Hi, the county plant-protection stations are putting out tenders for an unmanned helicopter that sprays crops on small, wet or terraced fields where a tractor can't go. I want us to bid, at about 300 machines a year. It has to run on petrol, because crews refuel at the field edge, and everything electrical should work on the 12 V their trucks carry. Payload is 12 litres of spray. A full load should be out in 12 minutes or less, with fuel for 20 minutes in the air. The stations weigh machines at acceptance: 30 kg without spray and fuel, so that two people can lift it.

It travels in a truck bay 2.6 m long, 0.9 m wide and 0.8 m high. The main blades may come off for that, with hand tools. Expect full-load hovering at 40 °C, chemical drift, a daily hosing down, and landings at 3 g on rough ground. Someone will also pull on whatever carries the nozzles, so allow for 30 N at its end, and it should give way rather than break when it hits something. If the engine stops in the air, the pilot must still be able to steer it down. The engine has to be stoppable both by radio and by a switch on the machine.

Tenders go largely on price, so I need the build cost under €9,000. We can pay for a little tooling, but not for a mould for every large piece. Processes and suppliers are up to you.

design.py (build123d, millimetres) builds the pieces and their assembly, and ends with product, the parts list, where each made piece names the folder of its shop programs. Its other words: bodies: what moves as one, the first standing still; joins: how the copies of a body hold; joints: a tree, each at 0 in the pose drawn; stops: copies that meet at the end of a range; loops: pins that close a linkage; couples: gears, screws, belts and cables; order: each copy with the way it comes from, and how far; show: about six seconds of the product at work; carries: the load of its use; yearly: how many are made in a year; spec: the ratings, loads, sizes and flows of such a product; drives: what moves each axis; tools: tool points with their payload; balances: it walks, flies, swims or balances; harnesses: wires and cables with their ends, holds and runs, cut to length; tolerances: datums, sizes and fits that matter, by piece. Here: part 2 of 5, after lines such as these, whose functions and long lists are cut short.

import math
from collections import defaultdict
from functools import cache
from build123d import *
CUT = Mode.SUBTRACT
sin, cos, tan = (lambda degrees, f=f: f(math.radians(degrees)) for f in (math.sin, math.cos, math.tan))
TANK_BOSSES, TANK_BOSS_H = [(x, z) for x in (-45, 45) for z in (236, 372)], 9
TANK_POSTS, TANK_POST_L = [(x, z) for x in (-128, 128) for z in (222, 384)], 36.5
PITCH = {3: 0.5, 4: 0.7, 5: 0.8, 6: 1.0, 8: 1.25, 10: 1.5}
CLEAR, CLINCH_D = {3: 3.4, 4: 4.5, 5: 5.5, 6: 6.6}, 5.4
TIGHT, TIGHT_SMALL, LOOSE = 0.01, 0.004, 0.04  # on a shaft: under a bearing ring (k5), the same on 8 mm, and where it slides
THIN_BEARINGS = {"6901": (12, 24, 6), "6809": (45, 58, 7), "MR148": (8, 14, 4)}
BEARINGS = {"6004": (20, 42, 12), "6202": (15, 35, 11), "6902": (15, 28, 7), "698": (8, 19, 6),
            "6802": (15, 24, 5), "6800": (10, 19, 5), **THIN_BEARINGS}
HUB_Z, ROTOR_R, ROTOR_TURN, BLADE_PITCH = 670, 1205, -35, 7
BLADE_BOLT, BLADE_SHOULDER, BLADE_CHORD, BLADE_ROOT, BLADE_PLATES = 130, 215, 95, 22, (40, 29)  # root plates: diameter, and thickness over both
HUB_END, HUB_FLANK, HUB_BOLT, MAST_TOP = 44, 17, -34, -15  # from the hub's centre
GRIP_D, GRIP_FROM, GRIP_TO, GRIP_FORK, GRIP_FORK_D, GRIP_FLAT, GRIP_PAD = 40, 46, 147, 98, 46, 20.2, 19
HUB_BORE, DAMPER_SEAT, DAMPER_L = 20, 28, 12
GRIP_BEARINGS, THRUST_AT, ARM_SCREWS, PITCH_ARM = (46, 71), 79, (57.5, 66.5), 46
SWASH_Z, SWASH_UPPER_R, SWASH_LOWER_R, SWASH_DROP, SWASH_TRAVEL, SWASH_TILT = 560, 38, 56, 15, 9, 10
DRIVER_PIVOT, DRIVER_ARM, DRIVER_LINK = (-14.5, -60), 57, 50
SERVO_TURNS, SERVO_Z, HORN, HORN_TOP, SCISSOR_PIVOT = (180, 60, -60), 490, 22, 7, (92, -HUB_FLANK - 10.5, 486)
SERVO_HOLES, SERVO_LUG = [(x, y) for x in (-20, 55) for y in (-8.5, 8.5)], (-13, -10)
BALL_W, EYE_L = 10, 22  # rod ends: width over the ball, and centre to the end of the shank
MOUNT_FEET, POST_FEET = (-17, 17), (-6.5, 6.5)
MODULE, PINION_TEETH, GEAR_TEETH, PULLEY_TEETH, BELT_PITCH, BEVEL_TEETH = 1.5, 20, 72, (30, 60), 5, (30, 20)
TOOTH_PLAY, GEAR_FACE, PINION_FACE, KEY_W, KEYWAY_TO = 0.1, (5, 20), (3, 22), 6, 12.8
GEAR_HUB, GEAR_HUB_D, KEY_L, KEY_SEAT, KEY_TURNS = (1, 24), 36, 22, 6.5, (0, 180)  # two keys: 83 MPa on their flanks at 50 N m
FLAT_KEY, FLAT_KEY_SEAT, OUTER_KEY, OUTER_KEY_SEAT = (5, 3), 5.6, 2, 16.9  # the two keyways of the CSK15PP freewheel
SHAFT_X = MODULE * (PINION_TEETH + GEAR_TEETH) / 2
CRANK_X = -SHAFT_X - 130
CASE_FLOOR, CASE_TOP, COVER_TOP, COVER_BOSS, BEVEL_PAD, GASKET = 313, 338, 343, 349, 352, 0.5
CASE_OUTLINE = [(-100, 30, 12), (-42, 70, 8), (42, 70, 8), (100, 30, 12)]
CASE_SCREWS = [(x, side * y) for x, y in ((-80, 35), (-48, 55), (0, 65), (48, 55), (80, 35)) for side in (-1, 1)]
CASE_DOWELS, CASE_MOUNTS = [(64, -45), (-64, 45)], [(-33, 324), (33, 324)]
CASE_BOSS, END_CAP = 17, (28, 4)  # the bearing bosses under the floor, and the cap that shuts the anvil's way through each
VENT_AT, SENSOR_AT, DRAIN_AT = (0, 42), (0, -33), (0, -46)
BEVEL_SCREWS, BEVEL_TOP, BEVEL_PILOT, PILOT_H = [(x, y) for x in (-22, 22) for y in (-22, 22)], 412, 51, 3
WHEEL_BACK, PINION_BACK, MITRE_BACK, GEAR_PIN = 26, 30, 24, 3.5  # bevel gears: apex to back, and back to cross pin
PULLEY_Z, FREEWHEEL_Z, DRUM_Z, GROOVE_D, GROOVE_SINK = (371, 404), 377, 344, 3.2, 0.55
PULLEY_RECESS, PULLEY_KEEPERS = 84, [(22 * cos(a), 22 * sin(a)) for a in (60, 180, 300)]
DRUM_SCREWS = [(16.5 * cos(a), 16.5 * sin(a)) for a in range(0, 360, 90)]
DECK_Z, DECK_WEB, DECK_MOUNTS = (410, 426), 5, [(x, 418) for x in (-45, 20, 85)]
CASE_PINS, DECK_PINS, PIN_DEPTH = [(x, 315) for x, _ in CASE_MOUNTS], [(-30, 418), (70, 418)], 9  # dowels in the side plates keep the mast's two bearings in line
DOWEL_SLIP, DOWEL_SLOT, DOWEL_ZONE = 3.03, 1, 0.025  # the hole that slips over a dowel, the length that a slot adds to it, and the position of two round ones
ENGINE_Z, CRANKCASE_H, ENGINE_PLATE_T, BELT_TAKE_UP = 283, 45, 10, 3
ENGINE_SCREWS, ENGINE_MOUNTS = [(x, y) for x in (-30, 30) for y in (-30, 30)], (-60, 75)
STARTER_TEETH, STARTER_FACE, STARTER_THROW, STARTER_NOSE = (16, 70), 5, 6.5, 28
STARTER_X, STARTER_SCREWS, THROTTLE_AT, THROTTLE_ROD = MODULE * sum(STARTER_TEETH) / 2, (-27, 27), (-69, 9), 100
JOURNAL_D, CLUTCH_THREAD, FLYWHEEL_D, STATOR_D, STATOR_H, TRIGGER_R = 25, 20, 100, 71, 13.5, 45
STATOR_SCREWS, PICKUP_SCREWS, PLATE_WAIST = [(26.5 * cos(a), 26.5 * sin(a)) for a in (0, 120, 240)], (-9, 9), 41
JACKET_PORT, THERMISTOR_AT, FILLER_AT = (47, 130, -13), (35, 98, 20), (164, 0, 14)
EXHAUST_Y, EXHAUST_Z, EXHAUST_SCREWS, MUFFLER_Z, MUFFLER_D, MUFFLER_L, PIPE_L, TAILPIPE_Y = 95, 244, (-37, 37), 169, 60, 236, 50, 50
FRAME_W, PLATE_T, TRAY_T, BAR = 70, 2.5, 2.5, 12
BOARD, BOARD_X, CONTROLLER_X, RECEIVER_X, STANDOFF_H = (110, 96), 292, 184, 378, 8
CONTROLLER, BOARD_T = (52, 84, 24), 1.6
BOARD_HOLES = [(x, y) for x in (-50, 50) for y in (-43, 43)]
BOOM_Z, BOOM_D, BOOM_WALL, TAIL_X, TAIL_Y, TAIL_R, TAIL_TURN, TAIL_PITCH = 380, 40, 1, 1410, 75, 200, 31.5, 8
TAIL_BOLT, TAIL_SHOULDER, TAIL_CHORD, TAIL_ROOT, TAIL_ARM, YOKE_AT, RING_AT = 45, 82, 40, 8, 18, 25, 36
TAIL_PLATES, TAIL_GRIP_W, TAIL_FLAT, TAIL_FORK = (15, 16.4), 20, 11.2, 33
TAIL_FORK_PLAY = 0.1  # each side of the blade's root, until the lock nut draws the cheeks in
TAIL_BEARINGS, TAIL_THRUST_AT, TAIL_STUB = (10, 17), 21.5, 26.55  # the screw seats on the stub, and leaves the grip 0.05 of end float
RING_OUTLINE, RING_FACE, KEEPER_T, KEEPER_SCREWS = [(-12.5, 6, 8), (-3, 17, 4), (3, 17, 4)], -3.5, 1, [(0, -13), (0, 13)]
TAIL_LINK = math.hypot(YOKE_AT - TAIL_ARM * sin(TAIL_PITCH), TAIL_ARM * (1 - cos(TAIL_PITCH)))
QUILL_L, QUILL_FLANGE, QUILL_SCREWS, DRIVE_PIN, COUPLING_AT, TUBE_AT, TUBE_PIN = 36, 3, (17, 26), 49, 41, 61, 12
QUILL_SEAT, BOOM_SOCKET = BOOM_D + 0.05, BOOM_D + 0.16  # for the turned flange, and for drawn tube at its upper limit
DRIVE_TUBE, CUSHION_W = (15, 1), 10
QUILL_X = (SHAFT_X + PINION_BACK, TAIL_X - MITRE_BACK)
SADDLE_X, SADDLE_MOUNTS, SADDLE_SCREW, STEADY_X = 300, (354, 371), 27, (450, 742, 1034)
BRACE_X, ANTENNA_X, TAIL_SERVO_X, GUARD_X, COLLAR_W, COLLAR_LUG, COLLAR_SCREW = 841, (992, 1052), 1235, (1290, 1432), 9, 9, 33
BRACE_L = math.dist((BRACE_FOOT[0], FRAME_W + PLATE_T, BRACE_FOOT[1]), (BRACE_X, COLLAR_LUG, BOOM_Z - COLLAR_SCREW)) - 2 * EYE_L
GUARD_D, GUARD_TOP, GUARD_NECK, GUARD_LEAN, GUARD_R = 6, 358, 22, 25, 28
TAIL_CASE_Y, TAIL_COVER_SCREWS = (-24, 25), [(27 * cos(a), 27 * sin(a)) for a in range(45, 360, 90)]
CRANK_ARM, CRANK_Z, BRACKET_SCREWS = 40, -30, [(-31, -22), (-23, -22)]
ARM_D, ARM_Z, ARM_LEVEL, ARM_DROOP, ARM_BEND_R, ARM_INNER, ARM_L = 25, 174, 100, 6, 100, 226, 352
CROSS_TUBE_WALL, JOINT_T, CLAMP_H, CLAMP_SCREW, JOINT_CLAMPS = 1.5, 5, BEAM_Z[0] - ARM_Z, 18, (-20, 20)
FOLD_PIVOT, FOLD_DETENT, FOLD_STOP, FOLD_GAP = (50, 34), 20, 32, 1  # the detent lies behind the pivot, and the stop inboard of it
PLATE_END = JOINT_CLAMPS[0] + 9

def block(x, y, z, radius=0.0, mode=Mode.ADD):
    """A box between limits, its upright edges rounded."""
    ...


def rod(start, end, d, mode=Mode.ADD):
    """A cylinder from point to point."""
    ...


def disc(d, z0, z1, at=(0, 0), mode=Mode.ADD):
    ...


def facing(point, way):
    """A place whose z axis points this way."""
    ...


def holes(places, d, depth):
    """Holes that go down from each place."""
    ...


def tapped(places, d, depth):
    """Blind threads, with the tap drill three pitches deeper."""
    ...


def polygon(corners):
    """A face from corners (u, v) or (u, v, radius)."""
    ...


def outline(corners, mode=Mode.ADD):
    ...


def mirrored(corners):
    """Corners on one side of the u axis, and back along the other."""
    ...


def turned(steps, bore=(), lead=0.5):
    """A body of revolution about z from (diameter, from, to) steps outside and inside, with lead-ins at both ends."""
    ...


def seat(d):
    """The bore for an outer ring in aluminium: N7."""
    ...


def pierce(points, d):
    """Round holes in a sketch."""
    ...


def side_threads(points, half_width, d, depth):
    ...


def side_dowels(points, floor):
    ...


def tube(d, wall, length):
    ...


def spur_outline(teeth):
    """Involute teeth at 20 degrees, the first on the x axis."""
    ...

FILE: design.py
def pinion_shaft(upper):
    """A shaft with its pinion's blank between two bearing seats; heights from the case's floor."""
    turned([(15 + TIGHT, -11, 0), (20, 0, 3), (MODULE * (PINION_TEETH + 2), *PINION_FACE), (20, 22, 25), *upper])


def layshaft_blank():
    top = FREEWHEEL_Z + 21.5 - CASE_FLOOR
    with BuildPart() as shaft:
        pinion_shaft([(15 + TIGHT, 25, top)])
        tapped([Pos(0, 0, top)], 6, 13)
        with BuildSketch(Plane.YZ.offset(FLAT_KEY_SEAT)):
            with Locations((0, FREEWHEEL_Z + 11 - CASE_FLOOR)):
                SlotOverall(18, FLAT_KEY[0], rotation=90)  # key seat, DIN 6885-3
        extrude(amount=3, mode=CUT)
    return shaft.part


def takeoff_shaft_blank():
    apex = BOOM_Z - CASE_FLOOR
    with BuildPart() as shaft:
        pinion_shaft([(15 + TIGHT, 25, 37), (14, 37, apex + 11), (10 - 0.02, apex + 11, apex + WHEEL_BACK)])
        holes([facing((0, 6, apex + WHEEL_BACK - GEAR_PIN), (0, 1, 0))], 3, 12)
    return shaft.part


def hobbed(blank):
    with BuildPart() as shaft:
        add(blank)
        with BuildSketch(Plane.XY.offset(3)):
            Circle(MODULE * PINION_TEETH)
            add(spur_outline(PINION_TEETH), mode=CUT)
        extrude(amount=19, mode=CUT)
    return shaft.part


def make_layshaft():
    return hobbed(layshaft_blank())


def make_takeoff_shaft():
    return hobbed(takeoff_shaft_blank())


def make_mast():
    shoulder, top = DECK_Z[0] - CASE_FLOOR, HUB_Z + MAST_TOP - CASE_FLOOR
    with BuildPart() as mast:
        turned([(20 + TIGHT, -12, GEAR_HUB[1]), (25, GEAR_HUB[1], shoulder), (20 + TIGHT, shoulder, shoulder + 13), (20 - LOOSE, shoulder + 13, top)])
        for turn in KEY_TURNS:
            with BuildSketch(Plane.YZ.rotated((0, 0, turn)).offset(KEY_SEAT)):
                with Locations((0, sum(GEAR_HUB) / 2)):
                    SlotOverall(KEY_L, KEY_W, rotation=90)  # key seat, DIN 6885
            extrude(amount=5, mode=CUT)
        holes([facing((11, 0, HUB_Z + HUB_BOLT - CASE_FLOOR), (1, 0, 0))], 8, 22)
    return mast.part


def case_room():
    with BuildSketch() as room:
        Circle(MODULE * (GEAR_TEETH + 2) / 2 + 2.5)
        SlotCenterToCenter(2 * SHAFT_X, 40)
    return room.sketch


def make_gear_case():
    """Heights from its floor."""
    top = CASE_TOP - GASKET - CASE_FLOOR
    with BuildPart() as case:
        extrude(Pos(0, 0, top - 7) * polygon(mirrored(CASE_OUTLINE)), 7)
        with BuildSketch(Plane.XY.offset(-4)) as walls:
            Circle(62)
            SlotCenterToCenter(2 * SHAFT_X, 48)
            with Locations(*((x, 0) for x, _ in CASE_MOUNTS)):
                Rectangle(14, 2 * FRAME_W)
            fillet([v for v in walls.vertices() if abs(math.hypot(v.X, v.Y) - 62) < 0.01], 6.5)
        extrude(amount=top)
        extrude(case_room(), top, mode=CUT)
        for x, bearing in ((-SHAFT_X, "6202"), (0, "6004"), (SHAFT_X, "6202")):
            _, d, deep = BEARINGS[bearing]
            disc(d + 9, -CASE_BOSS, -4, (x, 0))
            disc(seat(d), -deep, 0, (x, 0), CUT)
            disc(d - 6, -deep - 1.5, 0, (x, 0), CUT)
            disc(END_CAP[0], -CASE_BOSS, 0, (x, 0), CUT)
        disc(14, -9, -4, DRAIN_AT)
        disc(6, -9, 0, DRAIN_AT, CUT)
        holes([Pos(x, y, top) for x, y in CASE_SCREWS], 4, 7)
        holes([Pos(x, y, top) for x, y in CASE_DOWELS], 3, 7)
        side_threads([(x, z - CASE_FLOOR) for x, z in CASE_MOUNTS], FRAME_W, 5, 11)
        side_dowels(CASE_PINS, CASE_FLOOR)
    return case.part


def make_case_gasket():
    with BuildPart() as gasket:
        with BuildSketch():
            outline(mirrored([(x, y - 0.5, r) for x, y, r in CASE_OUTLINE]))
            add(case_room(), mode=CUT)
            pierce(CASE_SCREWS, CLEAR[4])
            pierce(CASE_DOWELS, CLEAR[3])
        extrude(amount=GASKET)
    return gasket.part


def make_gear_cover():
    """Heights from its underside."""
    thick, pad = COVER_TOP - CASE_TOP, BEVEL_PAD - CASE_TOP
    with BuildPart() as cover:
        extrude(polygon(mirrored([(x, y - 0.5, r) for x, y, r in CASE_OUTLINE])), thick)
        disc(45, 0, 20, (-SHAFT_X, 0))
        with BuildSketch() as boss:
            Circle(22.5)
            with Locations((0, (VENT_AT[1] + SENSOR_AT[1]) / 2)):
                SlotCenterToCenter(VENT_AT[1] - SENSOR_AT[1], 16, rotation=90)
            fillet([v for v in boss.vertices() if 15 < abs(v.Y) < 25], 8.5)
        extrude(amount=COVER_BOSS - CASE_TOP)
        block((SHAFT_X - 28, SHAFT_X + 28), (-28, 28), (0, pad), 6)
        disc(BEVEL_PILOT - 0.02, pad, pad + PILOT_H, (SHAFT_X, 0))  # centres the bevel housing on the take-off shaft
        for x, through in ((-SHAFT_X, 27), (SHAFT_X, 29)):
            disc(seat(35), 0, 11, (x, 0), CUT)
            disc(through, 0, 20, (x, 0), CUT)
        disc(seat(30), 13, 20, (-SHAFT_X, 0), CUT)  # lip seal 20 x 30 x 7
        disc(seat(35), 4, 11, mode=CUT)  # lip seal 25 x 35 x 7
        disc(28, 0, 4, mode=CUT)
        for points, d in ((CASE_SCREWS, CLEAR[4]), (CASE_DOWELS, DOWEL_SLIP), ([VENT_AT], 6), ([SENSOR_AT], 8)):
            holes([Pos(x, y, pad) for x, y in points], d, pad)
        tapped([Pos(SHAFT_X + x, y, pad) for x, y in BEVEL_SCREWS], 4, 9)
    return cover.part


def make_bevel_housing():
    """About the apex of the bevel gears."""
    low, top = BEVEL_PAD - BOOM_Z, BEVEL_TOP - BOOM_Z
    with BuildPart() as housing:
        block((-28, 28), (-28, 28), (low, top))
        rod((28, 0, 0), (66, 0, 0), 50)
        disc(BEVEL_PILOT - 1, low, WHEEL_BACK + 2, mode=CUT)
        disc(BEVEL_PILOT, low, low + PILOT_H + 0.5, mode=CUT)
        rod((0, 0, 0), (PINION_BACK, 0, 0), 35, CUT)
        rod((PINION_BACK, 0, 0), (66, 0, 0), QUILL_SEAT, CUT)
        rod((PINION_BACK + QUILL_FLANGE, 0, 0), (66, 0, 0), BOOM_SOCKET, CUT)
        holes([Pos(x, y, top) for x, y in BEVEL_SCREWS], CLEAR[4], top - low)
        holes([Pos(x, y, top) for x, y in BEVEL_SCREWS], 8, 7)
        holes([Pos(PINION_BACK + x, 0, 25) for x in QUILL_SCREWS], CLEAR[4], 8)
    return housing.part


def pulley_d(teeth):
    return round(teeth * BELT_PITCH / math.pi - 1.14, 2)  # HTD 5M


def belt_groove(teeth):
    """One flank of the HTD 5M groove on the x axis: the centre of its tip radius, and where that meets the round bottom and the rim."""
    rim = pulley_d(teeth) / 2
    middle = Vector(rim - GROOVE_SINK, 0)
    tip = middle.rotate(Axis.Z, 2 * math.degrees(math.asin((GROOVE_D / 2 + GROOVE_SINK) / 2 / middle.X)))
    return tip, middle + (tip - middle).normalized() * (GROOVE_D / 2), tip.normalized() * rim


def belt_grooves(teeth):
    """Round bottoms that flare out to the rim in a tip radius."""
    (tip, waist, crest), rim, pitch = belt_groove(teeth), pulley_d(teeth) / 2, 360 / teeth
    lip = (waist, tip + ((waist + crest) / 2 - tip).normalized() * GROOVE_SINK, crest)
    other = [Vector(p.X, -p.Y) for p in lip[::-1]]
    arcs = [other, (other[2], Vector(rim - GROOVE_SINK - GROOVE_D / 2, 0), waist), lip, (crest, Vector(rim, 0).rotate(Axis.Z, pitch / 2), other[0].rotate(Axis.Z, pitch))]
    edges = [Edge.make_three_point_arc(*(p.rotate(Axis.Z, pitch * (k + 0.5)) for p in arc)) for k in range(teeth) for arc in arcs]
    extrude(Face(Wire(edges)), PULLEY_Z[1] - PULLEY_Z[0], dir=(0, 0, 1), mode=Mode.INTERSECT)


def large_pulley_blank(stock=4):
    high, floor = PULLEY_Z[1] - PULLEY_Z[0], FREEWHEEL_Z - PULLEY_Z[0]
    with BuildPart() as pulley:
        turned([(pulley_d(PULLEY_TEETH[1]) + stock, 0, high)], [(30, 0, floor), (35 - 3 * TIGHT, floor, floor + 22), (PULLEY_RECESS, floor + 22, high)], 0)
        tapped([Pos(x, y, floor + 22) for x, y in PULLEY_KEEPERS], 4, 8)
        holes([Rot(0, 0, a) * Pos(31.5, 0, high) for a in range(30, 360, 60)], 20, high)
    return pulley.part


def small_pulley_blank(stock=4):
    high = PULLEY_Z[1] - PULLEY_Z[0]
    with BuildPart() as pulley:
        turned([(pulley_d(PULLEY_TEETH[0]) + stock, 0, high)], [(seat(24), 0, 4), (20, 4, high - 6), (seat(24), high - 6, high)], 0)
        holes([Pos(x, y, high) for x, y in DRUM_SCREWS], CLEAR[4], high)
    return pulley.part


def large_pulley_grooved():
    with BuildPart() as pulley:
        add(large_pulley_blank())
        belt_grooves(PULLEY_TEETH[1])
    return pulley.part


def make_large_pulley():
    with BuildPart() as pulley:
        add(large_pulley_grooved())
        block((0, OUTER_KEY_SEAT + OUTER_KEY + 0.1), (-OUTER_KEY / 2, OUTER_KEY / 2), (0, PULLEY_Z[1] - PULLEY_Z[0]), mode=CUT)
    return pulley.part


def make_small_pulley():
    with BuildPart() as pulley:
        add(small_pulley_blank())
        belt_grooves(PULLEY_TEETH[0])
    return pulley.part


def make_pulley_flange():
    with BuildPart() as flange:
        with BuildSketch():
            Circle(27)
            pierce([(0, 0)], 21)
            pierce(DRUM_SCREWS, CLEAR[4])
        extrude(amount=TRAY_T)
    return flange.part


def make_clutch_drum():
    high = PULLEY_Z[0] - DRUM_Z
    with BuildPart() as drum:
        turned([(84, 0, high)], [(78, 0, high - 5), (24, high - 5, high)])
        holes([Pos(x, y, high) for x, y in DRUM_SCREWS], 4, 5)
        holes([Rot(0, 0, a) * Pos(31, 0, high) for a in range(0, 360, 45)], 11, 5)
    return drum.part


def sleeve(bore, d, length, lead=0.3):
    with BuildPart() as piece:
        turned([(d, 0, length)], [(bore, 0, length)], lead)
    return piece.part


def make_layshaft_sleeve():
    return sleeve(15.1, 20, FREEWHEEL_Z - CASE_TOP - 11)


def make_drum_spacer():
    return sleeve(12.1, 15, PULLEY_Z[1] - PULLEY_Z[0] - 10)


def servo_place(turn):
    """A swashplate servo's output: its case hangs down, and its horn points away from the mast."""
    return Rot(0, 0, turn) * Plane((SWASH_LOWER_R - HORN, HORN_TOP + BALL_W / 2, SERVO_Z), x_dir=(0, 0, -1), z_dir=(0, -1, 0)).location


def deck_screws():
    feet = [(servo_place(turn) * Pos(0, y, SERVO_LUG[0] - 4)).position for turn in SERVO_TURNS for y in MOUNT_FEET]
    return [(p.X, p.Y) for p in feet] + [(SCISSOR_PIVOT[0] + x, SCISSOR_PIVOT[1] + 4) for x in POST_FEET]


def make_bearing_deck():
    high = DECK_Z[1] - DECK_Z[0]
    with BuildPart() as deck:
        block((-60, 105), (-FRAME_W, FRAME_W), (0, high))
        block((-60, 105), (-57, 57), (0, high - DECK_WEB), mode=CUT)
        disc(52, 0, high)
        disc(seat(42), 0, 12, mode=CUT)
        disc(35, 0, high, mode=CUT)
        block((40, 78), (14, 50), (0, high), 8, CUT)
        holes([Pos(x, y, high) for x, y in deck_screws()], CLEAR[4], high)
        holes([Pos(x, y, high - DECK_WEB) for x, y in deck_screws()], 9, high)
        side_threads([(x, z - DECK_Z[0]) for x, z in DECK_MOUNTS], FRAME_W, 5, 13)
        side_dowels(DECK_PINS, DECK_Z[0])
    return deck.part


def make_servo_mount():
    """In the servo's x and y."""
    foot = SERVO_Z - DECK_Z[1]
    with BuildPart() as mount:
        with BuildSketch():
            outline(mirrored([(-26, 22, 6), (foot, 22)]))
            with Locations((17.5, 0)):
                RectangleRounded(65.6, 30.6, 3.2, mode=CUT)
            pierce(SERVO_HOLES, 4)
        extrude(amount=8)
        tapped([facing((foot, y, 4), (1, 0, 0)) for y in MOUNT_FEET], 4, 9)
    return mount.part


def make_scissor_post():
    """Carries the scissor that keeps the lower ring from turning. Its height runs along x."""
    high = SCISSOR_PIVOT[2] - DECK_Z[1]
    with BuildPart() as pillar:
        with BuildSketch():
            outline(mirrored([(0, 12), (high + 7, 7, 6)]))
            pierce([(high, 0)], 4)
        extrude(amount=4, both=True)
        tapped([facing((0, y, 0), (-1, 0, 0)) for y in POST_FEET], 4, 9)
    return pillar.part


# ---------------------------------------------------------------- swashplate and head

def make_swash_upper():
    """About the ball's centre."""
    flat = SWASH_UPPER_R - BALL_W / 2
    with BuildPart() as ring:
        turned([(45 + TIGHT, -21.5, -18.85), (42.5, -18.85, -17), (45 + TIGHT, -17, -10), (48.5, -10, -6), (68, -6, 6)], [(33, -21.5, -6), (seat(35), -6, 6)], 0.3)
        with PolarLocations(0, 4):
            block((flat, 40), (-12, 12), (-5, 6), mode=CUT)
        tapped([Rot(0, 0, a) * facing((flat, 0, 0), (1, 0, 0)) for a in range(0, 360, 90)], 4, 8)
        tapped([Rot(0, 0, a) * Pos(20.5, 0, 6) for a in (45, 225)], 4, 7.5)
    return ring.part


def make_swash_lower():
    """About the plane of its rod ends."""
    flat, arms = SWASH_LOWER_R - BALL_W / 2, (0, *SERVO_TURNS)
    with BuildPart() as ring:
        with BuildSketch() as star:
            Circle(33.5)
            with Locations(*(Rot(0, 0, a) * Pos(flat / 2, 0) for a in arms)):
                Rectangle(flat, 11)
            fillet([v for v in star.vertices() if abs(math.hypot(v.X, v.Y) - 33.5) < 0.01], 5)
        extrude(amount=5, both=True)
        disc(seat(58), -2, 5, mode=CUT)
        disc(55, -5, 5, mode=CUT)
        tapped([Rot(0, 0, a) * facing((flat, 0, 0), (1, 0, 0)) for a in SERVO_TURNS], 4, 8)
        holes([facing((SWASH_LOWER_R - BALL_W, -5.5, 0), (0, -1, 0))], 4, 11)
        holes([Rot(0, 0, a) * Pos(32, 0, 5) for a in SERVO_TURNS], 4, 10)
    return ring.part


def make_hub():
    with BuildPart() as hub:
        with BuildSketch(Plane.YZ) as section:
            Circle(21)
            outline([(-HUB_FLANK, 0), (-HUB_FLANK, -70, 3), (HUB_FLANK, -70, 3), (HUB_FLANK, 0)])
            fillet([v for v in section.vertices() if -15 < v.Y < -10], 12)
        extrude(amount=20, both=True)
        rod((-HUB_END, 0, 0), (HUB_END, 0, 0), 38)
        rod((-HUB_END, 0, 0), (HUB_END, 0, 0), HUB_BORE, CUT)
        holes([facing((side * HUB_END, 0, 0), (side, 0, 0)) for side in (-1, 1)], DAMPER_SEAT, DAMPER_L)
        disc(20, -70, MAST_TOP + 1.5, mode=CUT)
        rod((-20, 0, HUB_BOLT), (20, 0, HUB_BOLT), 8, CUT)
        tapped([facing((side * DRIVER_PIVOT[0], -side * HUB_FLANK, DRIVER_PIVOT[1]), (0, -side, 0)) for side in (-1, 1)], 4, 8)
    return hub.part


def make_damper():
    # 90 Shore A: at 65 N m it gives 0.7 of the 2.5 that the spindle has in the hub
    return sleeve(15, DAMPER_SEAT + 1.4, DAMPER_L, 0)


def make_spindle():
    end = THRUST_AT + 9
    with BuildPart() as spindle:
        turned([(15, -end, end)])
        tapped([facing((0, 0, side * end), (0, 0, side)) for side in (-1, 1)], 10, 21)
    return spindle.part


def grip_blank():
    inner, outer = GRIP_BEARINGS
    with BuildPart() as blank:
        turned([(GRIP_D, GRIP_FROM, GRIP_FORK - 14), (GRIP_FORK_D, GRIP_FORK, GRIP_TO)],
               [(seat(28), GRIP_FROM, inner + 7), (21, inner + 7, outer), (seat(28), outer, THRUST_AT), (28.4, THRUST_AT, GRIP_TO)])
    return blank.part


def make_grip():
    """z runs out from the mast, and the blade's bolt lies along x."""
    with BuildPart() as grip:
        add(grip_blank())
        with BuildSketch(Plane.YZ):
            outline([(-24, GRIP_FROM), (24, GRIP_FROM), (24, GRIP_FORK), (16, GRIP_TO, 14), (-16, GRIP_TO, 14), (-24, GRIP_FORK)])
        extrude(amount=GRIP_D, both=True, mode=Mode.INTERSECT)
        with BuildSketch(Plane.XZ):
            gap = BLADE_PLATES[1] / 2 + 0.02  # wider than the bearing bore, so that both cheeks are flat and solid
            outline([(-gap, GRIP_FORK, 6.5), (gap, GRIP_FORK, 6.5), (gap, GRIP_TO), (-gap, GRIP_TO)])
        extrude(amount=GRIP_D, both=True, mode=CUT)
        for x in ((GRIP_FLAT, GRIP_D), (-GRIP_D, -GRIP_FLAT)):
            block(x, (-GRIP_D, GRIP_D), (GRIP_FORK + 12, GRIP_TO), mode=CUT)
        block((-GRIP_D, GRIP_D), (-GRIP_D, -GRIP_PAD), (GRIP_FROM, 76), mode=CUT)
        rod((-GRIP_D, 0, BLADE_BOLT), (GRIP_D, 0, BLADE_BOLT), 10, CUT)
        holes([facing((0, -GRIP_PAD, z), (0, -1, 0)) for z in ARM_SCREWS], 4, 10)
    return grip.part


def make_pitch_arm():
    pad, end = -GRIP_PAD, BALL_W / 2
    with BuildPart() as arm:
        with BuildSketch():
            outline([(74, pad), (48, pad), (18, 6 - PITCH_ARM, 6), (end, 6 - PITCH_ARM), (end, -6 - PITCH_ARM), (20, -6 - PITCH_ARM, 8), (50, pad - 8, 6), (74, pad - 8, 3)])
        extrude(amount=6, both=True)
        holes([facing((x, pad - 8, 0), (0, -1, 0)) for x in ARM_SCREWS], CLEAR[4], 8)
        tapped([facing((end, -PITCH_ARM, 0), (-1, 0, 0))], 4, 8)
    return arm.part


def make_driver_arm():
    """From its pivot along x; the boss reaches in to the link."""
    reach = HUB_FLANK + 4
    with BuildPart() as arm:
        with BuildSketch():
            with Locations((DRIVER_ARM / 2, 0)):
                SlotCenterToCenter(DRIVER_ARM, 11)
        extrude(amount=8)
        disc(10, 0, reach, (DRIVER_ARM, 0))
        disc(5, 0, 8, mode=CUT)
        tapped([Pos(DRIVER_ARM, 0, reach)], 4, 8)
    return arm.part


def make_driver_link():
    end = DRIVER_LINK - EYE_L
    with BuildPart() as link:
        with BuildSketch():
            outline(mirrored([(-5.5, 5.8, 5), (end, 4)]))
            pierce([(0, 0)], 5)
        extrude(amount=4, both=True)
        tapped([facing((end, 0, 0), (1, 0, 0))], 4, 12)
    return link.part


def aerofoil(x, nose, chord, thick):
    """A symmetric NACA section across x, with a blunt trailing edge."""
    half = lambda u: 5 * thick * (0.2969 * u ** 0.5 - 0.126 * u - 0.3516 * u ** 2 + 0.2843 * u ** 3 - 0.1036 * u ** 4) + 0.5 * u
    stations = [1 - cos(90 * k / 10) for k in range(11)]
    points = [(x, nose + chord * u, half(u)) for u in stations[::-1]] + [(x, nose + chord * u, -half(u)) for u in stations[1:]]
    return Face(Wire([Edge.make_spline(points, parameters=list(range(21))), Edge.make_line(points[-1], points[0])]))


def blade(bolt, tip, chord, root, plates, heel, neck_end, shoulder, hole):
    """A moulded carbon blade. Its spar loops round a steel bush between two bonded root plates, and a nose weight balances it at the quarter chord."""
    neck_at = lambda x: aerofoil(x, -0.24 * chord, 0.58 * chord, 1.5 * root)
    span_at = lambda x: aerofoil(x, -0.25 * chord, chord, 0.115 * chord)
    with BuildPart() as piece:  # skin, spar, foam core and weight are drawn as one solid
        loft([neck_at(bolt - heel), neck_at(neck_end), span_at(shoulder), span_at(tip)], ruled=True)
        block((0, tip), (-chord, chord), (-root / 2, root / 2), mode=Mode.INTERSECT)
        disc(plates[0], -plates[1] / 2, plates[1] / 2, (bolt, 0))
        disc(hole, -chord, chord, (bolt, 0), CUT)
    return piece.part


def make_main_blade():
    return blade(BLADE_BOLT, ROTOR_R, BLADE_CHORD, BLADE_ROOT, BLADE_PLATES, 25, 152, BLADE_SHOULDER, 10)


# ---------------------------------------------------------------- tail

def make_tail_blade():
    return blade(TAIL_BOLT, TAIL_R, TAIL_CHORD, TAIL_ROOT, TAIL_PLATES, 9, 55, TAIL_SHOULDER, 5)


def make_boom():
    length = QUILL_X[1] - QUILL_X[0] - 2 * QUILL_FLANGE
    with BuildPart() as boom:
        add(tube(BOOM_D, BOOM_WALL, length))
        stations = [z for s in QUILL_SCREWS for z in (s - QUILL_FLANGE, length - s + QUILL_FLANGE)]
        holes([facing((BOOM_D / 2, 0, z), (1, 0, 0)) for z in stations], CLEAR[4], 4)
    return boom.part


def make_quill():
    # Plugs each end of the boom and carries a bevel pinion
    with BuildPart() as quill:
        turned([(BOOM_D, 0, QUILL_FLANGE), (BOOM_D - 2 * BOOM_WALL - 0.2, QUILL_FLANGE, QUILL_L)], [(seat(19), 0, 6), (15, 6, QUILL_L - 6), (seat(19), QUILL_L - 6, QUILL_L)], 0.3)
        holes([facing((BOOM_D / 2, 0, z), (1, 0, 0)) for z in QUILL_SCREWS], 4, 14)
    return quill.part


def make_stub_shaft():
    with BuildPart() as shaft:
        turned([(8 + TIGHT_SMALL, -13, QUILL_L), (11, QUILL_L, QUILL_L + 3), (8 - LOOSE, QUILL_L + 3, DRIVE_PIN + 7)])
        holes([facing((0, 5, z), (0, 1, 0)) for z in (-GEAR_PIN, DRIVE_PIN)], 3, 10)
    return shaft.part


def make_coupling():
    # Its slot slides over the stub shaft's pin
    socket = TUBE_AT - COUPLING_AT
    with BuildPart() as coupling:
        turned([(15, 0, socket), (12.9, socket, socket + 22)], [(8, 0, socket + 22)], 0.3)
        with BuildSketch(Plane.XZ):
            SlotOverall(26, 3.2, rotation=90)
        extrude(amount=8, both=True, mode=CUT)
        holes([facing((0, 8, socket + TUBE_PIN), (0, 1, 0))], 3, 16)
    return coupling.part


def make_drive_tube():
    length = QUILL_X[1] - QUILL_X[0] - 2 * TUBE_AT
    with BuildPart() as shaft:
        add(tube(*DRIVE_TUBE, length))
        holes([facing((0, 8, z), (0, 1, 0)) for z in (TUBE_PIN, length - TUBE_PIN)], 3, 16)
    return shaft.part


def make_bearing_cushion():
    # Twice as wide as its bearing, so that it closes over both edges of the outer ring
    return sleeve(22.5, BOOM_D - 2 * BOOM_WALL + 0.2, CUSHION_W, 0)


def make_boom_saddle():
    """Across the boom: x to the side, y up.."""
    with BuildPart() as saddle:
        with BuildSketch():
            outline([(-FRAME_W, -34), (FRAME_W, -34), (FRAME_W, -0.5), (-FRAME_W, -0.5)])
            pierce([(0, 0)], BOOM_D)
            pierce([(-43, -17), (43, -17)], 18)
        extrude(amount=6, both=True)
        tapped([facing((side * FRAME_W, z - BOOM_Z, 0), (side, 0, 0)) for z in SADDLE_MOUNTS for side in (-1, 1)], 5, 11)
        holes([facing((side * SADDLE_SCREW, 0, 0), (0, 1, 0)) for side in (-1, 1)], CLEAR[5], 34)
    return saddle.part


def make_saddle_cap():
    with BuildPart() as cap:
        with BuildSketch():
            outline([(-34, 0.5), (34, 0.5), (34, 25, 2), (-34, 25, 2)])
            pierce([(0, 0)], BOOM_D)
        extrude(amount=6, both=True)
        tapped([facing((side * SADDLE_SCREW, 0.5, 0), (0, -1, 0)) for side in (-1, 1)], 5, 13)
    return cap.part


def collar(pad=None, through=False):
    """A slit ring for the boom, its lug toward -y."""
    with BuildPart() as ring:
        with BuildSketch() as section:
            Circle(BOOM_D / 2 + 4)
            outline([(-COLLAR_LUG, 0), (-COLLAR_LUG, -COLLAR_SCREW - 6, 2), (COLLAR_LUG, -COLLAR_SCREW - 6, 2), (COLLAR_LUG, 0)])
            if pad:
                outline(pad)
            fillet([v for v in section.vertices() if abs(math.hypot(v.X, v.Y) - BOOM_D / 2 - 4) < 0.01 and abs(v.Y) > 0.01], 3.2)
            pierce([(0, 0)], BOOM_D)
            outline([(-1.7, 0), (-1.7, -50), (1.7, -50), (1.7, 0)], CUT)
        extrude(amount=COLLAR_W / 2, both=True)
        holes([facing((-COLLAR_LUG, -COLLAR_SCREW, 0), (-1, 0, 0))], CLEAR[4], COLLAR_LUG)
        holes([facing((COLLAR_LUG, -COLLAR_SCREW, 0), (1, 0, 0))], CLEAR[4] if through else 4, COLLAR_LUG)
    return ring.part


def make_brace_collar():
    return collar(through=True)


def make_antenna_collar():
    with BuildPart() as ring:
        add(collar([(0, -8), (30, -8), (30, 8), (0, 8)]))
        holes([facing((30, 0, 0), (1, 0, 0))], 4, 12)
    return ring.part


def make_guard_collar():
    with BuildPart() as ring:
        add(collar([(0, -8), (38, -8, 2), (38, 8, 2), (0, 8)]))
        holes([facing((38, 0, 0), (1, 0, 0))], GUARD_D + 0.1, 20)
        holes([facing((32, 8, 0), (0, 1, 0))], 4, 8)
    return ring.part


TAIL_SERVO_Z = CRANK_Z - 8.1 + HORN_TOP  # the face of its case, from the boom's axis


def make_servo_collar():
    ledge, middle = TAIL_SERVO_Z - SERVO_LUG[0], TAIL_Y - RING_AT
    with BuildPart() as ring:
        add(collar([(0, ledge), (middle + 15, ledge), (middle + 15, ledge + 8, 2), (0, ledge + 8)]))
        holes([facing((middle + y, ledge, 0), (0, -1, 0)) for _, y in SERVO_HOLES[:2]], 4, 8)
    return ring.part


def make_brace():
    with BuildPart() as brace:
        disc(8, 0, BRACE_L)
        tapped([Pos(0, 0, BRACE_L), Rot(180, 0, 0)], 4, 12)
    return brace.part


GUARD_RUN = (GUARD_X[1] - GUARD_X[0] - 2 * GUARD_R) / sin(GUARD_LEAN)
GUARD_RISE = GUARD_NECK + GUARD_RUN * cos(GUARD_LEAN)


def make_tail_guard():
    with BuildPart() as guard:
        with BuildLine() as path:
            knee = JernArc(Line((0, 0), (0, -GUARD_NECK)) @ 1, (0, -1), GUARD_R, GUARD_LEAN)
            leg = PolarLine(knee @ 1, GUARD_RUN, GUARD_LEAN - 90)
            heel = JernArc(leg @ 1, leg % 1, GUARD_R, 180 - GUARD_LEAN)
            PolarLine(heel @ 1, GUARD_RISE, 90)
        with BuildSketch(Plane.XZ):
            Circle(GUARD_D / 2)
        sweep(path=path.wire())
    return guard.part


def make_guard_sleeve():
    return tube(GUARD_D + 4, 2, 135)


def make_tail_housing():
    """About the apex of the mitre gears."""
    (near, far), socket = TAIL_CASE_Y, GUARD_X[1] - TAIL_X
    with BuildPart() as housing:
        with BuildSketch(Plane.XZ.offset(-far)):
            outline([(-36, 26), (-36, -26), (-18, -26, 9), (-8, -34, 12), (socket + 11, -34, 4), (socket + 11, 33, 28), (-12, 33, 20)])
        extrude(amount=far - near)
        rod((-62, 0, 0), (-36, 0, 0), 47)
        rod((0, near, 0), (0, 17, 0), 44, CUT)
        rod((0, 17, 0), (0, 23, 0), seat(19), CUT)
        rod((0, 23, 0), (0, far, 0), 15, CUT)
        rod((-MITRE_BACK, 0, 0), (0, 0, 0), 33, CUT)
        rod((-62, 0, 0), (-MITRE_BACK, 0, 0), QUILL_SEAT, CUT)
        rod((-62, 0, 0), (-MITRE_BACK - QUILL_FLANGE, 0, 0), BOOM_SOCKET, CUT)
        holes([Pos(-MITRE_BACK - x, 0, 27) for x in QUILL_SCREWS], CLEAR[4], 10)
        tapped([facing((x, near, z), (0, -1, 0)) for x, z in TAIL_COVER_SCREWS], 3, 6)
        tapped([facing((x, far, z), (0, 1, 0)) for x, z in BRACKET_SCREWS], 3, 6)
        disc(GUARD_D + 0.1, -34, GUARD_TOP - BOOM_Z + 1, (socket, 0), CUT)
        holes([facing((socket + 11, 0, -27), (1, 0, 0))], 4, 11)
    return housing.part


def make_tail_cover():
    with BuildPart() as cover:
        turned([(44 - LOOSE, -2, 0), (62, 0, 3), (27, 3, 9)], lead=0.3)
        disc(36, -2, 0, mode=CUT)
        disc(seat(19), 0, 6, mode=CUT)
        disc(15, 6, 7, mode=CUT)
        holes([Pos(x, y, 3) for x, y in TAIL_COVER_SCREWS], CLEAR[3], 3)
    return cover.part


def make_tail_shaft():
    with BuildPart() as shaft:
        turned([(8 + TIGHT_SMALL, -MITRE_BACK - 6, 24), (8 - LOOSE, 24, TAIL_Y + 9)])
        holes([facing((0, 5, z), (0, 1, 0)) for z in (GEAR_PIN - MITRE_BACK, TAIL_Y)], 3, 10)
    return shaft.part


def make_tail_spacer():
    return sleeve(8.1, 11, 28)


def make_tail_hub():
    """z runs along the blades, and the shaft along x."""
    root = TAIL_BEARINGS[0]
    with BuildPart() as hub:
        turned([(8, -TAIL_STUB, -root), (9.6, -root, -9), (18, -9, 9), (9.6, 9, root), (8, root, TAIL_STUB)], lead=0.3)
        tapped([facing((0, 0, side * TAIL_STUB), (0, 0, side)) for side in (-1, 1)], 4, 10)
        rod((-9, 0, 0), (9, 0, 0), 8, CUT)
        rod((0, -9, 0), (0, 9, 0), 3, CUT)
    return hub.part


def make_tail_grip():
    """z runs out from the shaft, and the blade's bolt lies along x. The fork is wider than the bearing bore."""
    (inner, outer), end, gap = TAIL_BEARINGS, TAIL_BOLT + 8, TAIL_PLATES[1] / 2 + TAIL_FORK_PLAY
    with BuildPart() as grip:
        with BuildSketch(Plane.XY.offset(inner)):
            RectangleRounded(2 * TAIL_FLAT, TAIL_GRIP_W, 6.5)
        extrude(amount=end - inner)
        with BuildSketch(Plane.XY.offset(inner)):
            outline([(-10.4, -5.8), (-3.4, -TAIL_ARM - 4, 3.5), (3.4, -TAIL_ARM - 4, 3.5), (10.4, -5.8)])
        extrude(amount=6)
        for d, z0, z1 in ((seat(14), inner, inner + 4), (12, inner + 4, outer), (seat(14), outer, outer + 4), (16.2, outer + 4, end)):
            disc(d, z0, z1, mode=CUT)
        with BuildSketch(Plane.XZ):
            outline([(-gap, TAIL_FORK, 2.6), (gap, TAIL_FORK, 2.6), (gap, end), (-gap, end)])
        extrude(amount=TAIL_FLAT, both=True, mode=CUT)
        rod((-TAIL_FLAT, 0, TAIL_BOLT), (TAIL_FLAT, 0, TAIL_BOLT), 5, CUT)
        disc(3, inner, inner + 6, (0, -TAIL_ARM), CUT)
    return grip.part


def make_tail_link():
    with BuildPart() as link:
        with BuildSketch():
            with Locations((TAIL_LINK / 2, 0)):
                SlotCenterToCenter(TAIL_LINK, 8)
            pierce([(0, 0), (TAIL_LINK, 0)], 4)
        extrude(amount=2, both=True)
    return link.part


def make_tail_slider():
    """z from the tail hub toward the housing."""
    with BuildPart() as slider:
        turned([(10 - LOOSE, YOKE_AT - 4, RING_AT - 5), (10 + TIGHT, RING_AT - 4, RING_AT + 1.5), (12.5, RING_AT + 1.5, RING_AT + 6)], [(8, YOKE_AT - 4, RING_AT + 6)], 0.2)
    return slider.part


def make_tail_yoke():
    with BuildPart() as yoke:
        with BuildSketch() as plan:
            Circle(8)
            RectangleRounded(11.6, 2 * TAIL_ARM + 9, 1)
            fillet([v for v in plan.vertices() if 4 < abs(v.Y) < 7], 5)
        extrude(amount=4, both=True)
        disc(12.5, 4, RING_AT + RING_FACE - YOKE_AT)
        disc(10, -4, RING_AT, mode=CUT)
        holes([facing((5.8, side * TAIL_ARM, 0), (1, 0, 0)) for side in (-1, 1)], 3, 11.6)
    return yoke.part


def make_slider_ring():
    """Its stem points along x. The bearing lies between a lip and the keeper."""
    with BuildPart() as ring:
        with BuildSketch():
            outline(mirrored([*RING_OUTLINE, (13.8, 4.5, 4.2), (24, 4.5)]))
            pierce(KEEPER_SCREWS, 3)
        extrude(amount=4, both=True)
        split(bisect_by=Plane.XY.offset(RING_FACE))
        disc(seat(19), RING_FACE, RING_FACE + 5, mode=CUT)
        disc(16, RING_FACE, 4, mode=CUT)
        tapped([facing((24, 0, 0), (1, 0, 0))], 3, 7)
    return ring.part


def make_slider_keeper():
    with BuildPart() as keeper:
        with BuildSketch():
            outline(mirrored([*RING_OUTLINE, (12.5, 6, 8)]))
            pierce([(0, 0)], 16)
            pierce(KEEPER_SCREWS, CLEAR[3])
        extrude(amount=KEEPER_T)
    return keeper.part


def make_crank_bracket():
    """In the tail housing's frame.."""
    with BuildPart() as bracket:
        block((-CRANK_ARM - 6, -19.5), (TAIL_CASE_Y[1], TAIL_CASE_Y[1] + 20), (CRANK_Z, -18.5))
        holes([facing((x, TAIL_CASE_Y[1] + 20, z), (0, 1, 0)) for x, z in BRACKET_SCREWS], CLEAR[3], 20)
        disc(4, CRANK_Z, -16, (-CRANK_ARM, TAIL_Y - RING_AT), CUT)
    return bracket.part


def make_bellcrank():
    with BuildPart() as crank:
        with BuildSketch():
            outline([(-5.5, 5.5, 5), (-5.5, -HORN - 5.5, 5), (5.5, -HORN - 5.5, 5), (5.5, -5.5, 5), (CRANK_ARM + 7, -7, 6), (CRANK_ARM + 7, 7, 6)])
            for point, d in (((0, 0), 5), ((CRANK_ARM, 0), 8), ((0, -HORN), 4)):
                pierce([point], d)
        extrude(amount=8)
    return crank.part

# ---------------------------------------------------------------- spray gear and power board

def make_tank_carrier():
    """In the tank's x and z.."""
    with BuildPart() as plate:
        with BuildSketch():
            outline([(-138, 211, 10), (138, 211, 10), (138, 240, 8), (62, 262, 14), (62, 346, 14), (138, 366, 8), (138, 395, 10),
                     (-138, 395, 10), (-138, 366, 8), (-62, 346, 14), (-62, 262, 14), (-138, 240, 8)])
            with Locations((0, 304)):
                RectangleRounded(76, 104, 14, mode=CUT)
            pierce(TANK_POSTS, CLEAR[5])
            pierce(TANK_BOSSES, CLEAR[6])
        extrude(amount=PLATE_T)
    return plate.part


def make_cross_tube():
    with BuildPart() as piece:
        with BuildLine() as path:
            Line((-ARM_LEVEL, 0), (ARM_LEVEL, 0))
            for side in (-1, 1):
                bow = JernArc((side * ARM_LEVEL, 0), (side, 0), ARM_BEND_R, -side * ARM_DROOP)
                end = Line(bow @ 1, bow @ 1 + (bow % 1) * ARM_INNER)
        with BuildSketch(Plane(end @ 1, z_dir=end % 1)):
            Circle(ARM_D / 2)
            Circle(ARM_D / 2 - CROSS_TUBE_WALL, mode=CUT)
        sweep(path=path.wire())
    return piece.part


def make_spray_arm():
    return tube(ARM_D, 1, ARM_L)


def clamp_half(hole):
    """The tube lies along z."""
    with BuildPart() as half:
        with BuildSketch():
            outline([(-24, 0.5), (24, 0.5), (24, CLAMP_H, 2), (-24, CLAMP_H, 2)])
            pierce([(0, 0)], ARM_D)
        extrude(amount=9, both=True)
        holes([facing((side * CLAMP_SCREW, CLAMP_H, 0), (0, 1, 0)) for side in (-1, 1)], hole, CLAMP_H)
    return half.part


def make_clamp_base():
    return clamp_half(4)


def make_clamp_cap():
    return clamp_half(CLEAR[4])


def make_joint_plate():
    """The fixed leaf of the folding joint: x to the rear, y inboard. Its end stops the arm when spread."""
    x, y = FOLD_PIVOT
    with BuildPart() as plate:
        with BuildSketch():
            outline([(-26, PLATE_END, 2), (22, PLATE_END, 2), (34, 8, 8), (84, 18, 6), (78, 84, 8), (-26, 84, 8)])
            outline([(-16, 36, 6), (26, 36, 6), (36, 74, 6), (-16, 74, 6)], CUT)
            pierce([(side * CLAMP_SCREW, JOINT_CLAMPS[1]) for side in (-1, 1)], CLEAR[4])
            for point, d in ((FOLD_PIVOT, 8), ((x + FOLD_DETENT, y), 6), ((x, y + FOLD_STOP), 4)):
                pierce([point], d)
        extrude(amount=JOINT_T)
    return plate.part


def make_arm_leaf():
    # Swings under the joint plate; its finger meets the stop screw when the arm is folded
    x, y = FOLD_PIVOT
    with BuildPart() as leaf:
        with BuildSketch():
            outline([(-25, -30, 3), (24, -30, 4), (54, 9, 10), (83, 20, 5), (x + FOLD_STOP + 2, y - 2), (78, y - 2), (76, 44, 6), (52, 53, 12), (32, 48, 8), (27, 2, 8), (-25, -10, 3)])
            pierce([(side * CLAMP_SCREW, JOINT_CLAMPS[0]) for side in (-1, 1)], CLEAR[4])
            pierce([FOLD_PIVOT], 8)
            pierce([(x + FOLD_DETENT, y), (x, y - FOLD_DETENT)], 2.5)
        extrude(amount=JOINT_T)
    return leaf.part


def make_clamp_spacer():
    with BuildPart() as spacer:
        with BuildSketch():
            RectangleRounded(48, 18, 1.5)
            pierce([(side * CLAMP_SCREW, 0) for side in (-1, 1)], CLEAR[4])
        extrude(amount=JOINT_T + FOLD_GAP)
    return spacer.part


def make_power_board():
    with BuildPart() as board:
        with BuildSketch():
            Rectangle(*BOARD)
            pierce(BOARD_HOLES, 3.2)
        extrude(amount=BOARD_T)
    return board.part


# ---------------------------------------------------------------- standard parts

def hexagon(across, z0, z1, mode=Mode.ADD):
    corners = [(across / 3 ** 0.5 * cos(a), across / 3 ** 0.5 * sin(a)) for a in range(0, 360, 60)]
    extrude(Pos(0, 0, z0) * polygon(corners), z1 - z0, mode=mode)


def make_cap_screw(d, length):
    head, key = {3: (5.5, 2.5), 4: (7, 3), 5: (8.5, 4), 6: (10, 5), 8: (13, 6), 10: (16, 8)}[d]
    with BuildPart() as screw:
        turned([(d, -length, 0), (head, 0, d)], lead=d / 10)
        hexagon(key, 0.45 * d, d, CUT)
    return screw.part


def make_button_screw(d, length):
    head, key = {3: (5.7, 2), 4: (7.6, 2.5), 5: (9.5, 3), 6: (10.5, 4), 10: (17.5, 6)}[d]
    with BuildPart() as screw:
        with BuildSketch(Plane.XZ):
            with BuildLine():
                Polyline((0.62 * key, 0.55 * d), (0, 0.55 * d), (0, -length), (0.4 * d, -length), (d / 2, 0.1 * d - length), (d / 2, 0), (head / 2, 0), (head / 2, 0.08 * d))
                RadiusArc((0.62 * key, 0.55 * d), (head / 2, 0.08 * d), 0.6 * head)
            make_face()
        revolve(axis=Axis.Z)
        hexagon(key, 0.2 * d, d, CUT)
    return screw.part


def make_set_screw(d, length):
    with BuildPart() as screw:
        turned([(d, -length, 0)], lead=0.4)
        hexagon(d / 2, -2, 0, CUT)
    return screw.part


def make_pivot_screw(d, length):
    """A shoulder screw; z = 0 is the end of the shoulder, and the thread is one size smaller."""
    with BuildPart() as screw:
        turned([(d - 1, -d - 1, 0), (d - LOOSE, 0, length + 0.2), (d + 3, length + 0.2, length + 3.2)], lead=0.3)
        hexagon(2.5, length + 1.2, length + 3.2, CUT)
    return screw.part


def make_threaded_rod(d, length):
    with BuildPart() as stud:
        turned([(d, -length, 0)], lead=0.4)
    return stud.part


def make_pin(d, length):
    with BuildPart() as pin:
        turned([(d, 0, length)], lead=0.3)
    return pin.part


def make_lock_nut(d):
    across, high, top = {3: (5.5, 2.4, 4), 4: (7, 3.2, 5), 6: (10, 5.2, 7), 8: (13, 6.8, 9.2)}[d]
    with BuildPart() as nut:
        hexagon(across, 0, high)
        disc(0.9 * across, high, top)
        disc(d, 0, top, mode=CUT)
    return nut.part


def make_ring(bore, d, length):
    return sleeve(bore, d, length, 0.3 * (length > 2))


def make_end_cap(d, high):
    with BuildPart() as cap:  # rubber over a steel cup, drawn as its bore squeezes it
        turned([(d, 0, high)])
        disc(d - 3, 1.5, high, mode=CUT)
    return cap.part


def make_o_ring(bore, cord):
    with BuildPart() as ring:
        Torus((bore + cord) / 2, cord / 2)
    return ring.part


def make_bearing(size, ring):
    bore, d, width = BEARINGS[size]
    with BuildPart() as half:
        play = 0.03 * (ring == "outer")
        land, balls = (bore + share * (d - bore) + 2 * play for share in (0.32, 0.7))
        race = [(land, 0, width)]
        if size in THIN_BEARINGS:  # the row of balls is drawn as a rib on the inner ring
            race = [(land, 0, 0.3 * width - play), (balls, 0.3 * width - play, 0.7 * width + play), (land, 0.7 * width + play, width)]
        turned(*((race, [(bore, 0, width)]) if ring == "inner" else ([(d, 0, width)], race)), 0.3)
    return half.part


def make_key(width, high, length=18):
    with BuildPart() as key:
        with BuildSketch(Plane.YZ):
            SlotOverall(length, width, rotation=90)
        extrude(amount=high)
    return key.part


def make_freewheel():
    with BuildPart() as freewheel:
        add(make_ring(15, 35, 11))
        block((0, 8.7), (-FLAT_KEY[0] / 2, FLAT_KEY[0] / 2), (0, 11), mode=CUT)
        block((OUTER_KEY_SEAT, 18), (-OUTER_KEY / 2, OUTER_KEY / 2), (0, 11), mode=CUT)
    return freewheel.part


def make_grommet(bore, waist, d, wall, lip):
    with BuildPart() as grommet:
        turned([(d, 0, lip), (waist, lip, lip + wall), (d, lip + wall, 2 * lip + wall)], [(bore, 0, 2 * lip + wall)], 0)
    return grommet.part


def make_clinch_nut():
    with BuildPart() as nut:
        turned([(CLINCH_D, -0.9, 0), (7.9, 0, 2)], [(4, -0.9, 2)], 0)
    return nut.part


def make_insert():
    with BuildPart() as insert:
        turned([(4, -4, 0)], [(3, -4, 0)], 0)
    return insert.part


def make_shoulder_bolt(d, grip, thread_d, thread_l, head):
    """The work bears on the ground shank, clear of the thread."""
    with BuildPart() as bolt:
        turned([(thread_d, -grip - thread_l, -grip), (d - 0.03, -grip, 0), (head, 0, 0.7 * d)], lead=0.4)
        hexagon(d / 2, 0.3 * d, d, CUT)
    return bolt.part


def make_rod_end_eye():
    """About its ball; the shank runs along x."""
    with BuildPart() as eye:
        disc(14, -2, 2)
        block((0, 12), (-2.8, 2.8), (-2, 2))
        rod((11, 0, 0), (EYE_L, 0, 0), 7)
        rod((11.6, 0, 0), (EYE_L, 0, 0), 4, CUT)
        Sphere(5.03, mode=CUT)
    return eye.part


def make_rod_end_ball():
    with BuildPart() as ball:
        Sphere(5)
        disc(6, -BALL_W / 2, BALL_W / 2)
        disc(4.1, -BALL_W, BALL_W, mode=CUT)
    return ball.part


def make_ball_stud():
    with BuildPart() as stud:
        turned([(3, -5, 0), (6, 0, 2), (3, 2, 9)], lead=0.3)
        with Locations((0, 0, 10)):
            Sphere(3)
    return stud.part


def make_ball_cup():
    with BuildPart() as cup:
        disc(8.08, 8, 12)
        with Locations((0, 0, 10)):
            Sphere(3.03, mode=CUT)
    return cup.part


def make_ball_plunger():
    # Its ball is drawn pressed back to the leaf's face
    with BuildPart() as plunger:
        turned([(6, 0.2, 10)], lead=0.4)
        with Locations((0, 0, 1.75)):
            Sphere(1.75)
        hexagon(3, 8, 10, CUT)
    return plunger.part


def make_circlip():
    """It has no lugs: opened over its spigot it is 51.5 across, in a bore of 55."""
    with BuildPart() as clip:
        add(tube(49, 3.25, 1.75))
        block((0, 30), (-2.5, 2.5), (0, 1.75), mode=CUT)
    return clip.part


def make_swash_ball():
    with BuildPart() as ball:
        Sphere(14.5)
        disc(40, -8, 8, mode=Mode.INTERSECT)
        disc(20, -8, 8, mode=CUT)
    return ball.part


def make_swash_socket():
    with BuildPart() as socket:
        disc(35, -6, 6)
        Sphere(14.54, mode=CUT)
    return socket.part


def make_bevel_gear(teeth, mate, back, bore, front):
    """A stock straight bevel gear with its apex at the origin and its back at z = back; a tooth stands on the x axis."""
    cone = math.degrees(math.atan2(teeth, mate))
    reach = MODULE * math.hypot(teeth, mate) / 2
    spot = lambda along, high: (along * sin(cone) + high * along / reach * cos(cone), along * cos(cone) - high * along / reach * sin(cone))
    flank = [(-1.25 * MODULE, 0.6), (-0.5 * MODULE, 1.02), (0, 1.27), (0.5 * MODULE, 1.62), (1.2 * MODULE, 2.26)]

    def gap(along):
        corners = [(high, side * half * along / reach) for side, rows in ((1, flank), (-1, flank[::-1])) for high, half in rows]
        return Wire.make_polygon([(spot(along, high)[0], y, spot(along, high)[1]) for high, y in corners])

    toe, heel = spot(reach - 7, -1.6 * MODULE), spot(reach, -1.6 * MODULE)
    with BuildPart() as gear:
        with BuildSketch(Plane.XZ):
            outline([(bore / 2, front), (toe[0] - 1.5, front), toe, spot(reach - 7, MODULE), spot(reach, MODULE), heel, (8, heel[1]), (8, back - 0.5), (5.6, back - 0.5), (5.6, back), (bore / 2, back)])
        revolve(axis=Axis.Z)
        with PolarLocations(0, teeth, 180 / teeth):
            add(Solid.make_loft([gap(reach - 7.3), gap(reach + 0.3)], ruled=True), mode=CUT)
        rod((0, -9, back - GEAR_PIN), (0, 9, back - GEAR_PIN), 3, CUT)
    return gear.part


def make_belt():
    """Its back, from the crank along x; the teeth aren't drawn"""
    small, large, span = pulley_d(PULLEY_TEETH[0]) / 2, pulley_d(PULLEY_TEETH[1]) / 2, -SHAFT_X - CRANK_X
    lean = math.degrees(math.asin((large - small) / span))
    with BuildPart() as belt:
        with BuildSketch():
            for out, mode in ((1.8, Mode.ADD), (0.02, CUT)):
                with BuildLine():
                    arcs = [ThreePointArc((x - r * sin(lean), r * cos(lean)), (x + way * r, 0), (x - r * sin(lean), -r * cos(lean))) for x, r, way in ((0, small + out, -1), (span, large + out, 1))]
                    for end in (0, 1):
                        Line(arcs[0] @ end, arcs[1] @ end)
                make_face(mode=mode)
        extrude(amount=30)
    return belt.part


# ---------------------------------------------------------------- bought units

def make_servo():
    """The output is the z axis, and z = 0 the face of the case."""
    with BuildPart() as case:
        block((-15, 50), (-15, 15), (-48, 0), 3.5)
        block((-24, 59), (-14, 14), SERVO_LUG, 2)
        holes([Pos(x, y, SERVO_LUG[1]) for x, y in SERVO_HOLES], CLEAR[4], 3)
        disc(8.06, -8, 0, mode=CUT)
    return case.part


def horn(shaft_d, shaft_from):
    with BuildPart() as arm:
        disc(shaft_d, shaft_from, 2)
        with BuildSketch(Plane.XY.offset(2)):
            outline(mirrored([(-7, 7.5, 6), (HORN + 5, 4.5, 4)]))
            pierce([(HORN, 0)], 4)
        extrude(amount=HORN_TOP - 2)
    return arm.part


def make_servo_horn():
    return horn(8, -7.9)


THROTTLE_Y = FRAME_W + SERVO_LUG[0]  # the plane of the throttle servo's face


def make_throttle_lever():
    with BuildPart() as lever:
        add(horn(6, 1))
        disc(6, 2, THROTTLE_Y + 8)
    return lever.part


def make_engine():
    """About the middle of its crankcase.."""
    x, z = THROTTLE_AT
    with BuildPart() as engine:
        block((-42, 42), (-42, 42), (-CRANKCASE_H, CRANKCASE_H), 12)
        disc(40, -CRANKCASE_H - 6, CRANKCASE_H + 6)
        for side in (-1, 1):
            rod((0, side * 40, side * 4), (0, side * 80, side * 4), 58)
            with BuildSketch(Plane((0, side * 78, side * 4), x_dir=(1, 0, 0), z_dir=(0, side, 0))):
                RectangleRounded(70, 64, 12)
            extrude(amount=70)
            rod((0, side * 148, side * 4), (0, side * 160, side * 4), 56)
            rod((0, side * 160, side * 4), (0, side * 186, side * 4), 18)
            block((-46, 46), (side * EXHAUST_Y - 16, side * EXHAUST_Y + 16), (EXHAUST_Z - ENGINE_Z, -24), 6)
            disc(22, EXHAUST_Z - ENGINE_Z, -20, (0, side * EXHAUST_Y), CUT)
            x1, y1, z1 = JACKET_PORT
            rod((35, side * y1, z1), (x1, side * y1, z1), 11)
        rod(COOLANT_PUMP_AT, Vector(COOLANT_PUMP_AT) + (10, 0, 0), 10, CUT)  # water inlet of the left jacket
        rod((-35, 130, 16), (-47, 130, 16), 11)  # water outlet of the right jacket
        rod((-42, 0, z), (-95, 0, z), 28)
        rod((-95, 0, z), (-132, 0, z), 56)
        rod((x, 0, z), (x, 34, z), 14)
        rod((-84, 0, z), (-84, -24, z), 4)
        rod((x, -8.1, z), (x, 34, z), 6.06, CUT)
        disc(JOURNAL_D + 0.06, -CRANKCASE_H - 6, CRANKCASE_H + 6, mode=CUT)
        for thread in ENGINE_THREADS:
            rod(thread["from"], thread["to"], thread["d"], CUT)
    return engine.part


def thread(d, start, end, male=False, pitch=None):
    return {"male": male, "d": d, "pitch": pitch or PITCH[d], "from": list(start), "to": list(end)}


COOLANT_PUMP_AT, COOLANT_PUMP_FEET = (-35, -116, -4), [(0, -25), (0, 25)]
ENGINE_THREADS = ([thread(6, (x, y, up * CRANKCASE_H), (x, y, up * (CRANKCASE_H - 14))) for x, y in ENGINE_SCREWS for up in (-1, 1)]
                  + [thread(5, (x, y, EXHAUST_Z - ENGINE_Z), (x, y, EXHAUST_Z - ENGINE_Z + 11)) for x in EXHAUST_SCREWS for y in (-EXHAUST_Y, EXHAUST_Y)]
                  + [thread(4, Vector(COOLANT_PUMP_AT) + (0, y, 0), Vector(COOLANT_PUMP_AT) + (9, y, 0)) for _, y in COOLANT_PUMP_FEET]
                  + [thread(8, THERMISTOR_AT, Vector(THERMISTOR_AT) - (12, 0, 0))])
FLYWHEEL_Z, CLUTCH_Z, CRANK_TOP = (-72, -60), (DRUM_Z - ENGINE_Z, DRUM_Z + 19 - ENGINE_Z), PULLEY_Z[1] - 0.5 - ENGINE_Z


def make_crankshaft():
    """600 N of belt pull bend the root of the clutch's thread with 44 MPa, and the nose with 65."""
    foot, nose = FLYWHEEL_Z[0], PULLEY_Z[0] - 2 - ENGINE_Z
    with BuildPart() as crank:
        turned([(12, foot - 7, foot + 1), (14, foot + 1, FLYWHEEL_Z[1]), (JOURNAL_D, FLYWHEEL_Z[1], CLUTCH_Z[0]), (CLUTCH_THREAD, *CLUTCH_Z),
                (15, CLUTCH_Z[1] + 2.5, nose), (12 + TIGHT, nose, CRANK_TOP)])
        block((5, 8.7), (-2.5, 2.5), (foot + 2, FLYWHEEL_Z[1] - 1))  # its key times the flywheel
        holes([Pos(0, 0, CRANK_TOP)], 6, 14)
    return crank.part


def make_flywheel():
    """A cup round the stator, with the generator's magnets in its rim and the starter ring at its foot."""
    high = FLYWHEEL_Z[1] - FLYWHEEL_Z[0]
    with BuildPart() as wheel:
        extrude(spur_outline(STARTER_TEETH[1]), STARTER_FACE, dir=(0, 0, 1))
        disc(FLYWHEEL_D, 0, high)
        disc(STATOR_D + 1, 2.5, high, mode=CUT)
        disc(26, 0, high)
        disc(14, 0, high, mode=CUT)
        block((0, 9.3), (-2.5, 2.5), (0, high), mode=CUT)  # keyway, DIN 6885
        holes([Pos(0, -TRIGGER_R, high)], 6.05, 3)
    return wheel.part


def make_stator():
    """z points down from the engine plate. A moulded duct takes its three leads out past the flywheel."""
    with BuildPart() as stator:  # poles and windings aren't drawn
        turned([(STATOR_D, 0, STATOR_H)], [(40, 0, STATOR_H)])
        block((-8, 8), (-60, -30), (0, 3.5))
        block((-8, 8), (-60, -46), (-19, 3.5), 2)
        for d, depth in ((CLEAR[4], STATOR_H), (8, 5.5)):
            holes([Pos(x, y, STATOR_H) for x, y in STATOR_SCREWS], d, depth)
    return stator.part


def make_crank_pickup():
    """On the engine plate's edge, y up; its face lies 1 over the flywheel's rim."""
    with BuildPart() as pickup:
        block((-14, 14), (-9, 12), (0, 9), 2)
        block((-14, 14), (ENGINE_PLATE_T / 2 - 0.5, 12), (0, 2), mode=CUT)
        holes([Pos(x, 0, 9) for x in PICKUP_SCREWS], CLEAR[4], 9)
    return pickup.part


def make_clutch():
    """Three lined shoes on a hub, drawn thrown out against the drum."""
    with BuildPart() as clutch:
        with BuildSketch(Plane.XY.offset(2)):
            Circle(38.98)
            Circle(23, mode=CUT)
            with PolarLocations(31, 3, 60):
                Rectangle(20, 8, mode=CUT)
            with PolarLocations(16, 3):
                Rectangle(20, 10)
        extrude(amount=17)
        disc(30, 0, 19)
        with PolarLocations(0, 3, 60):
            rod((29, -7, 10), (29, 7, 10), 8)
        disc(CLUTCH_THREAD, 0, 19, mode=CUT)
    return clutch.part
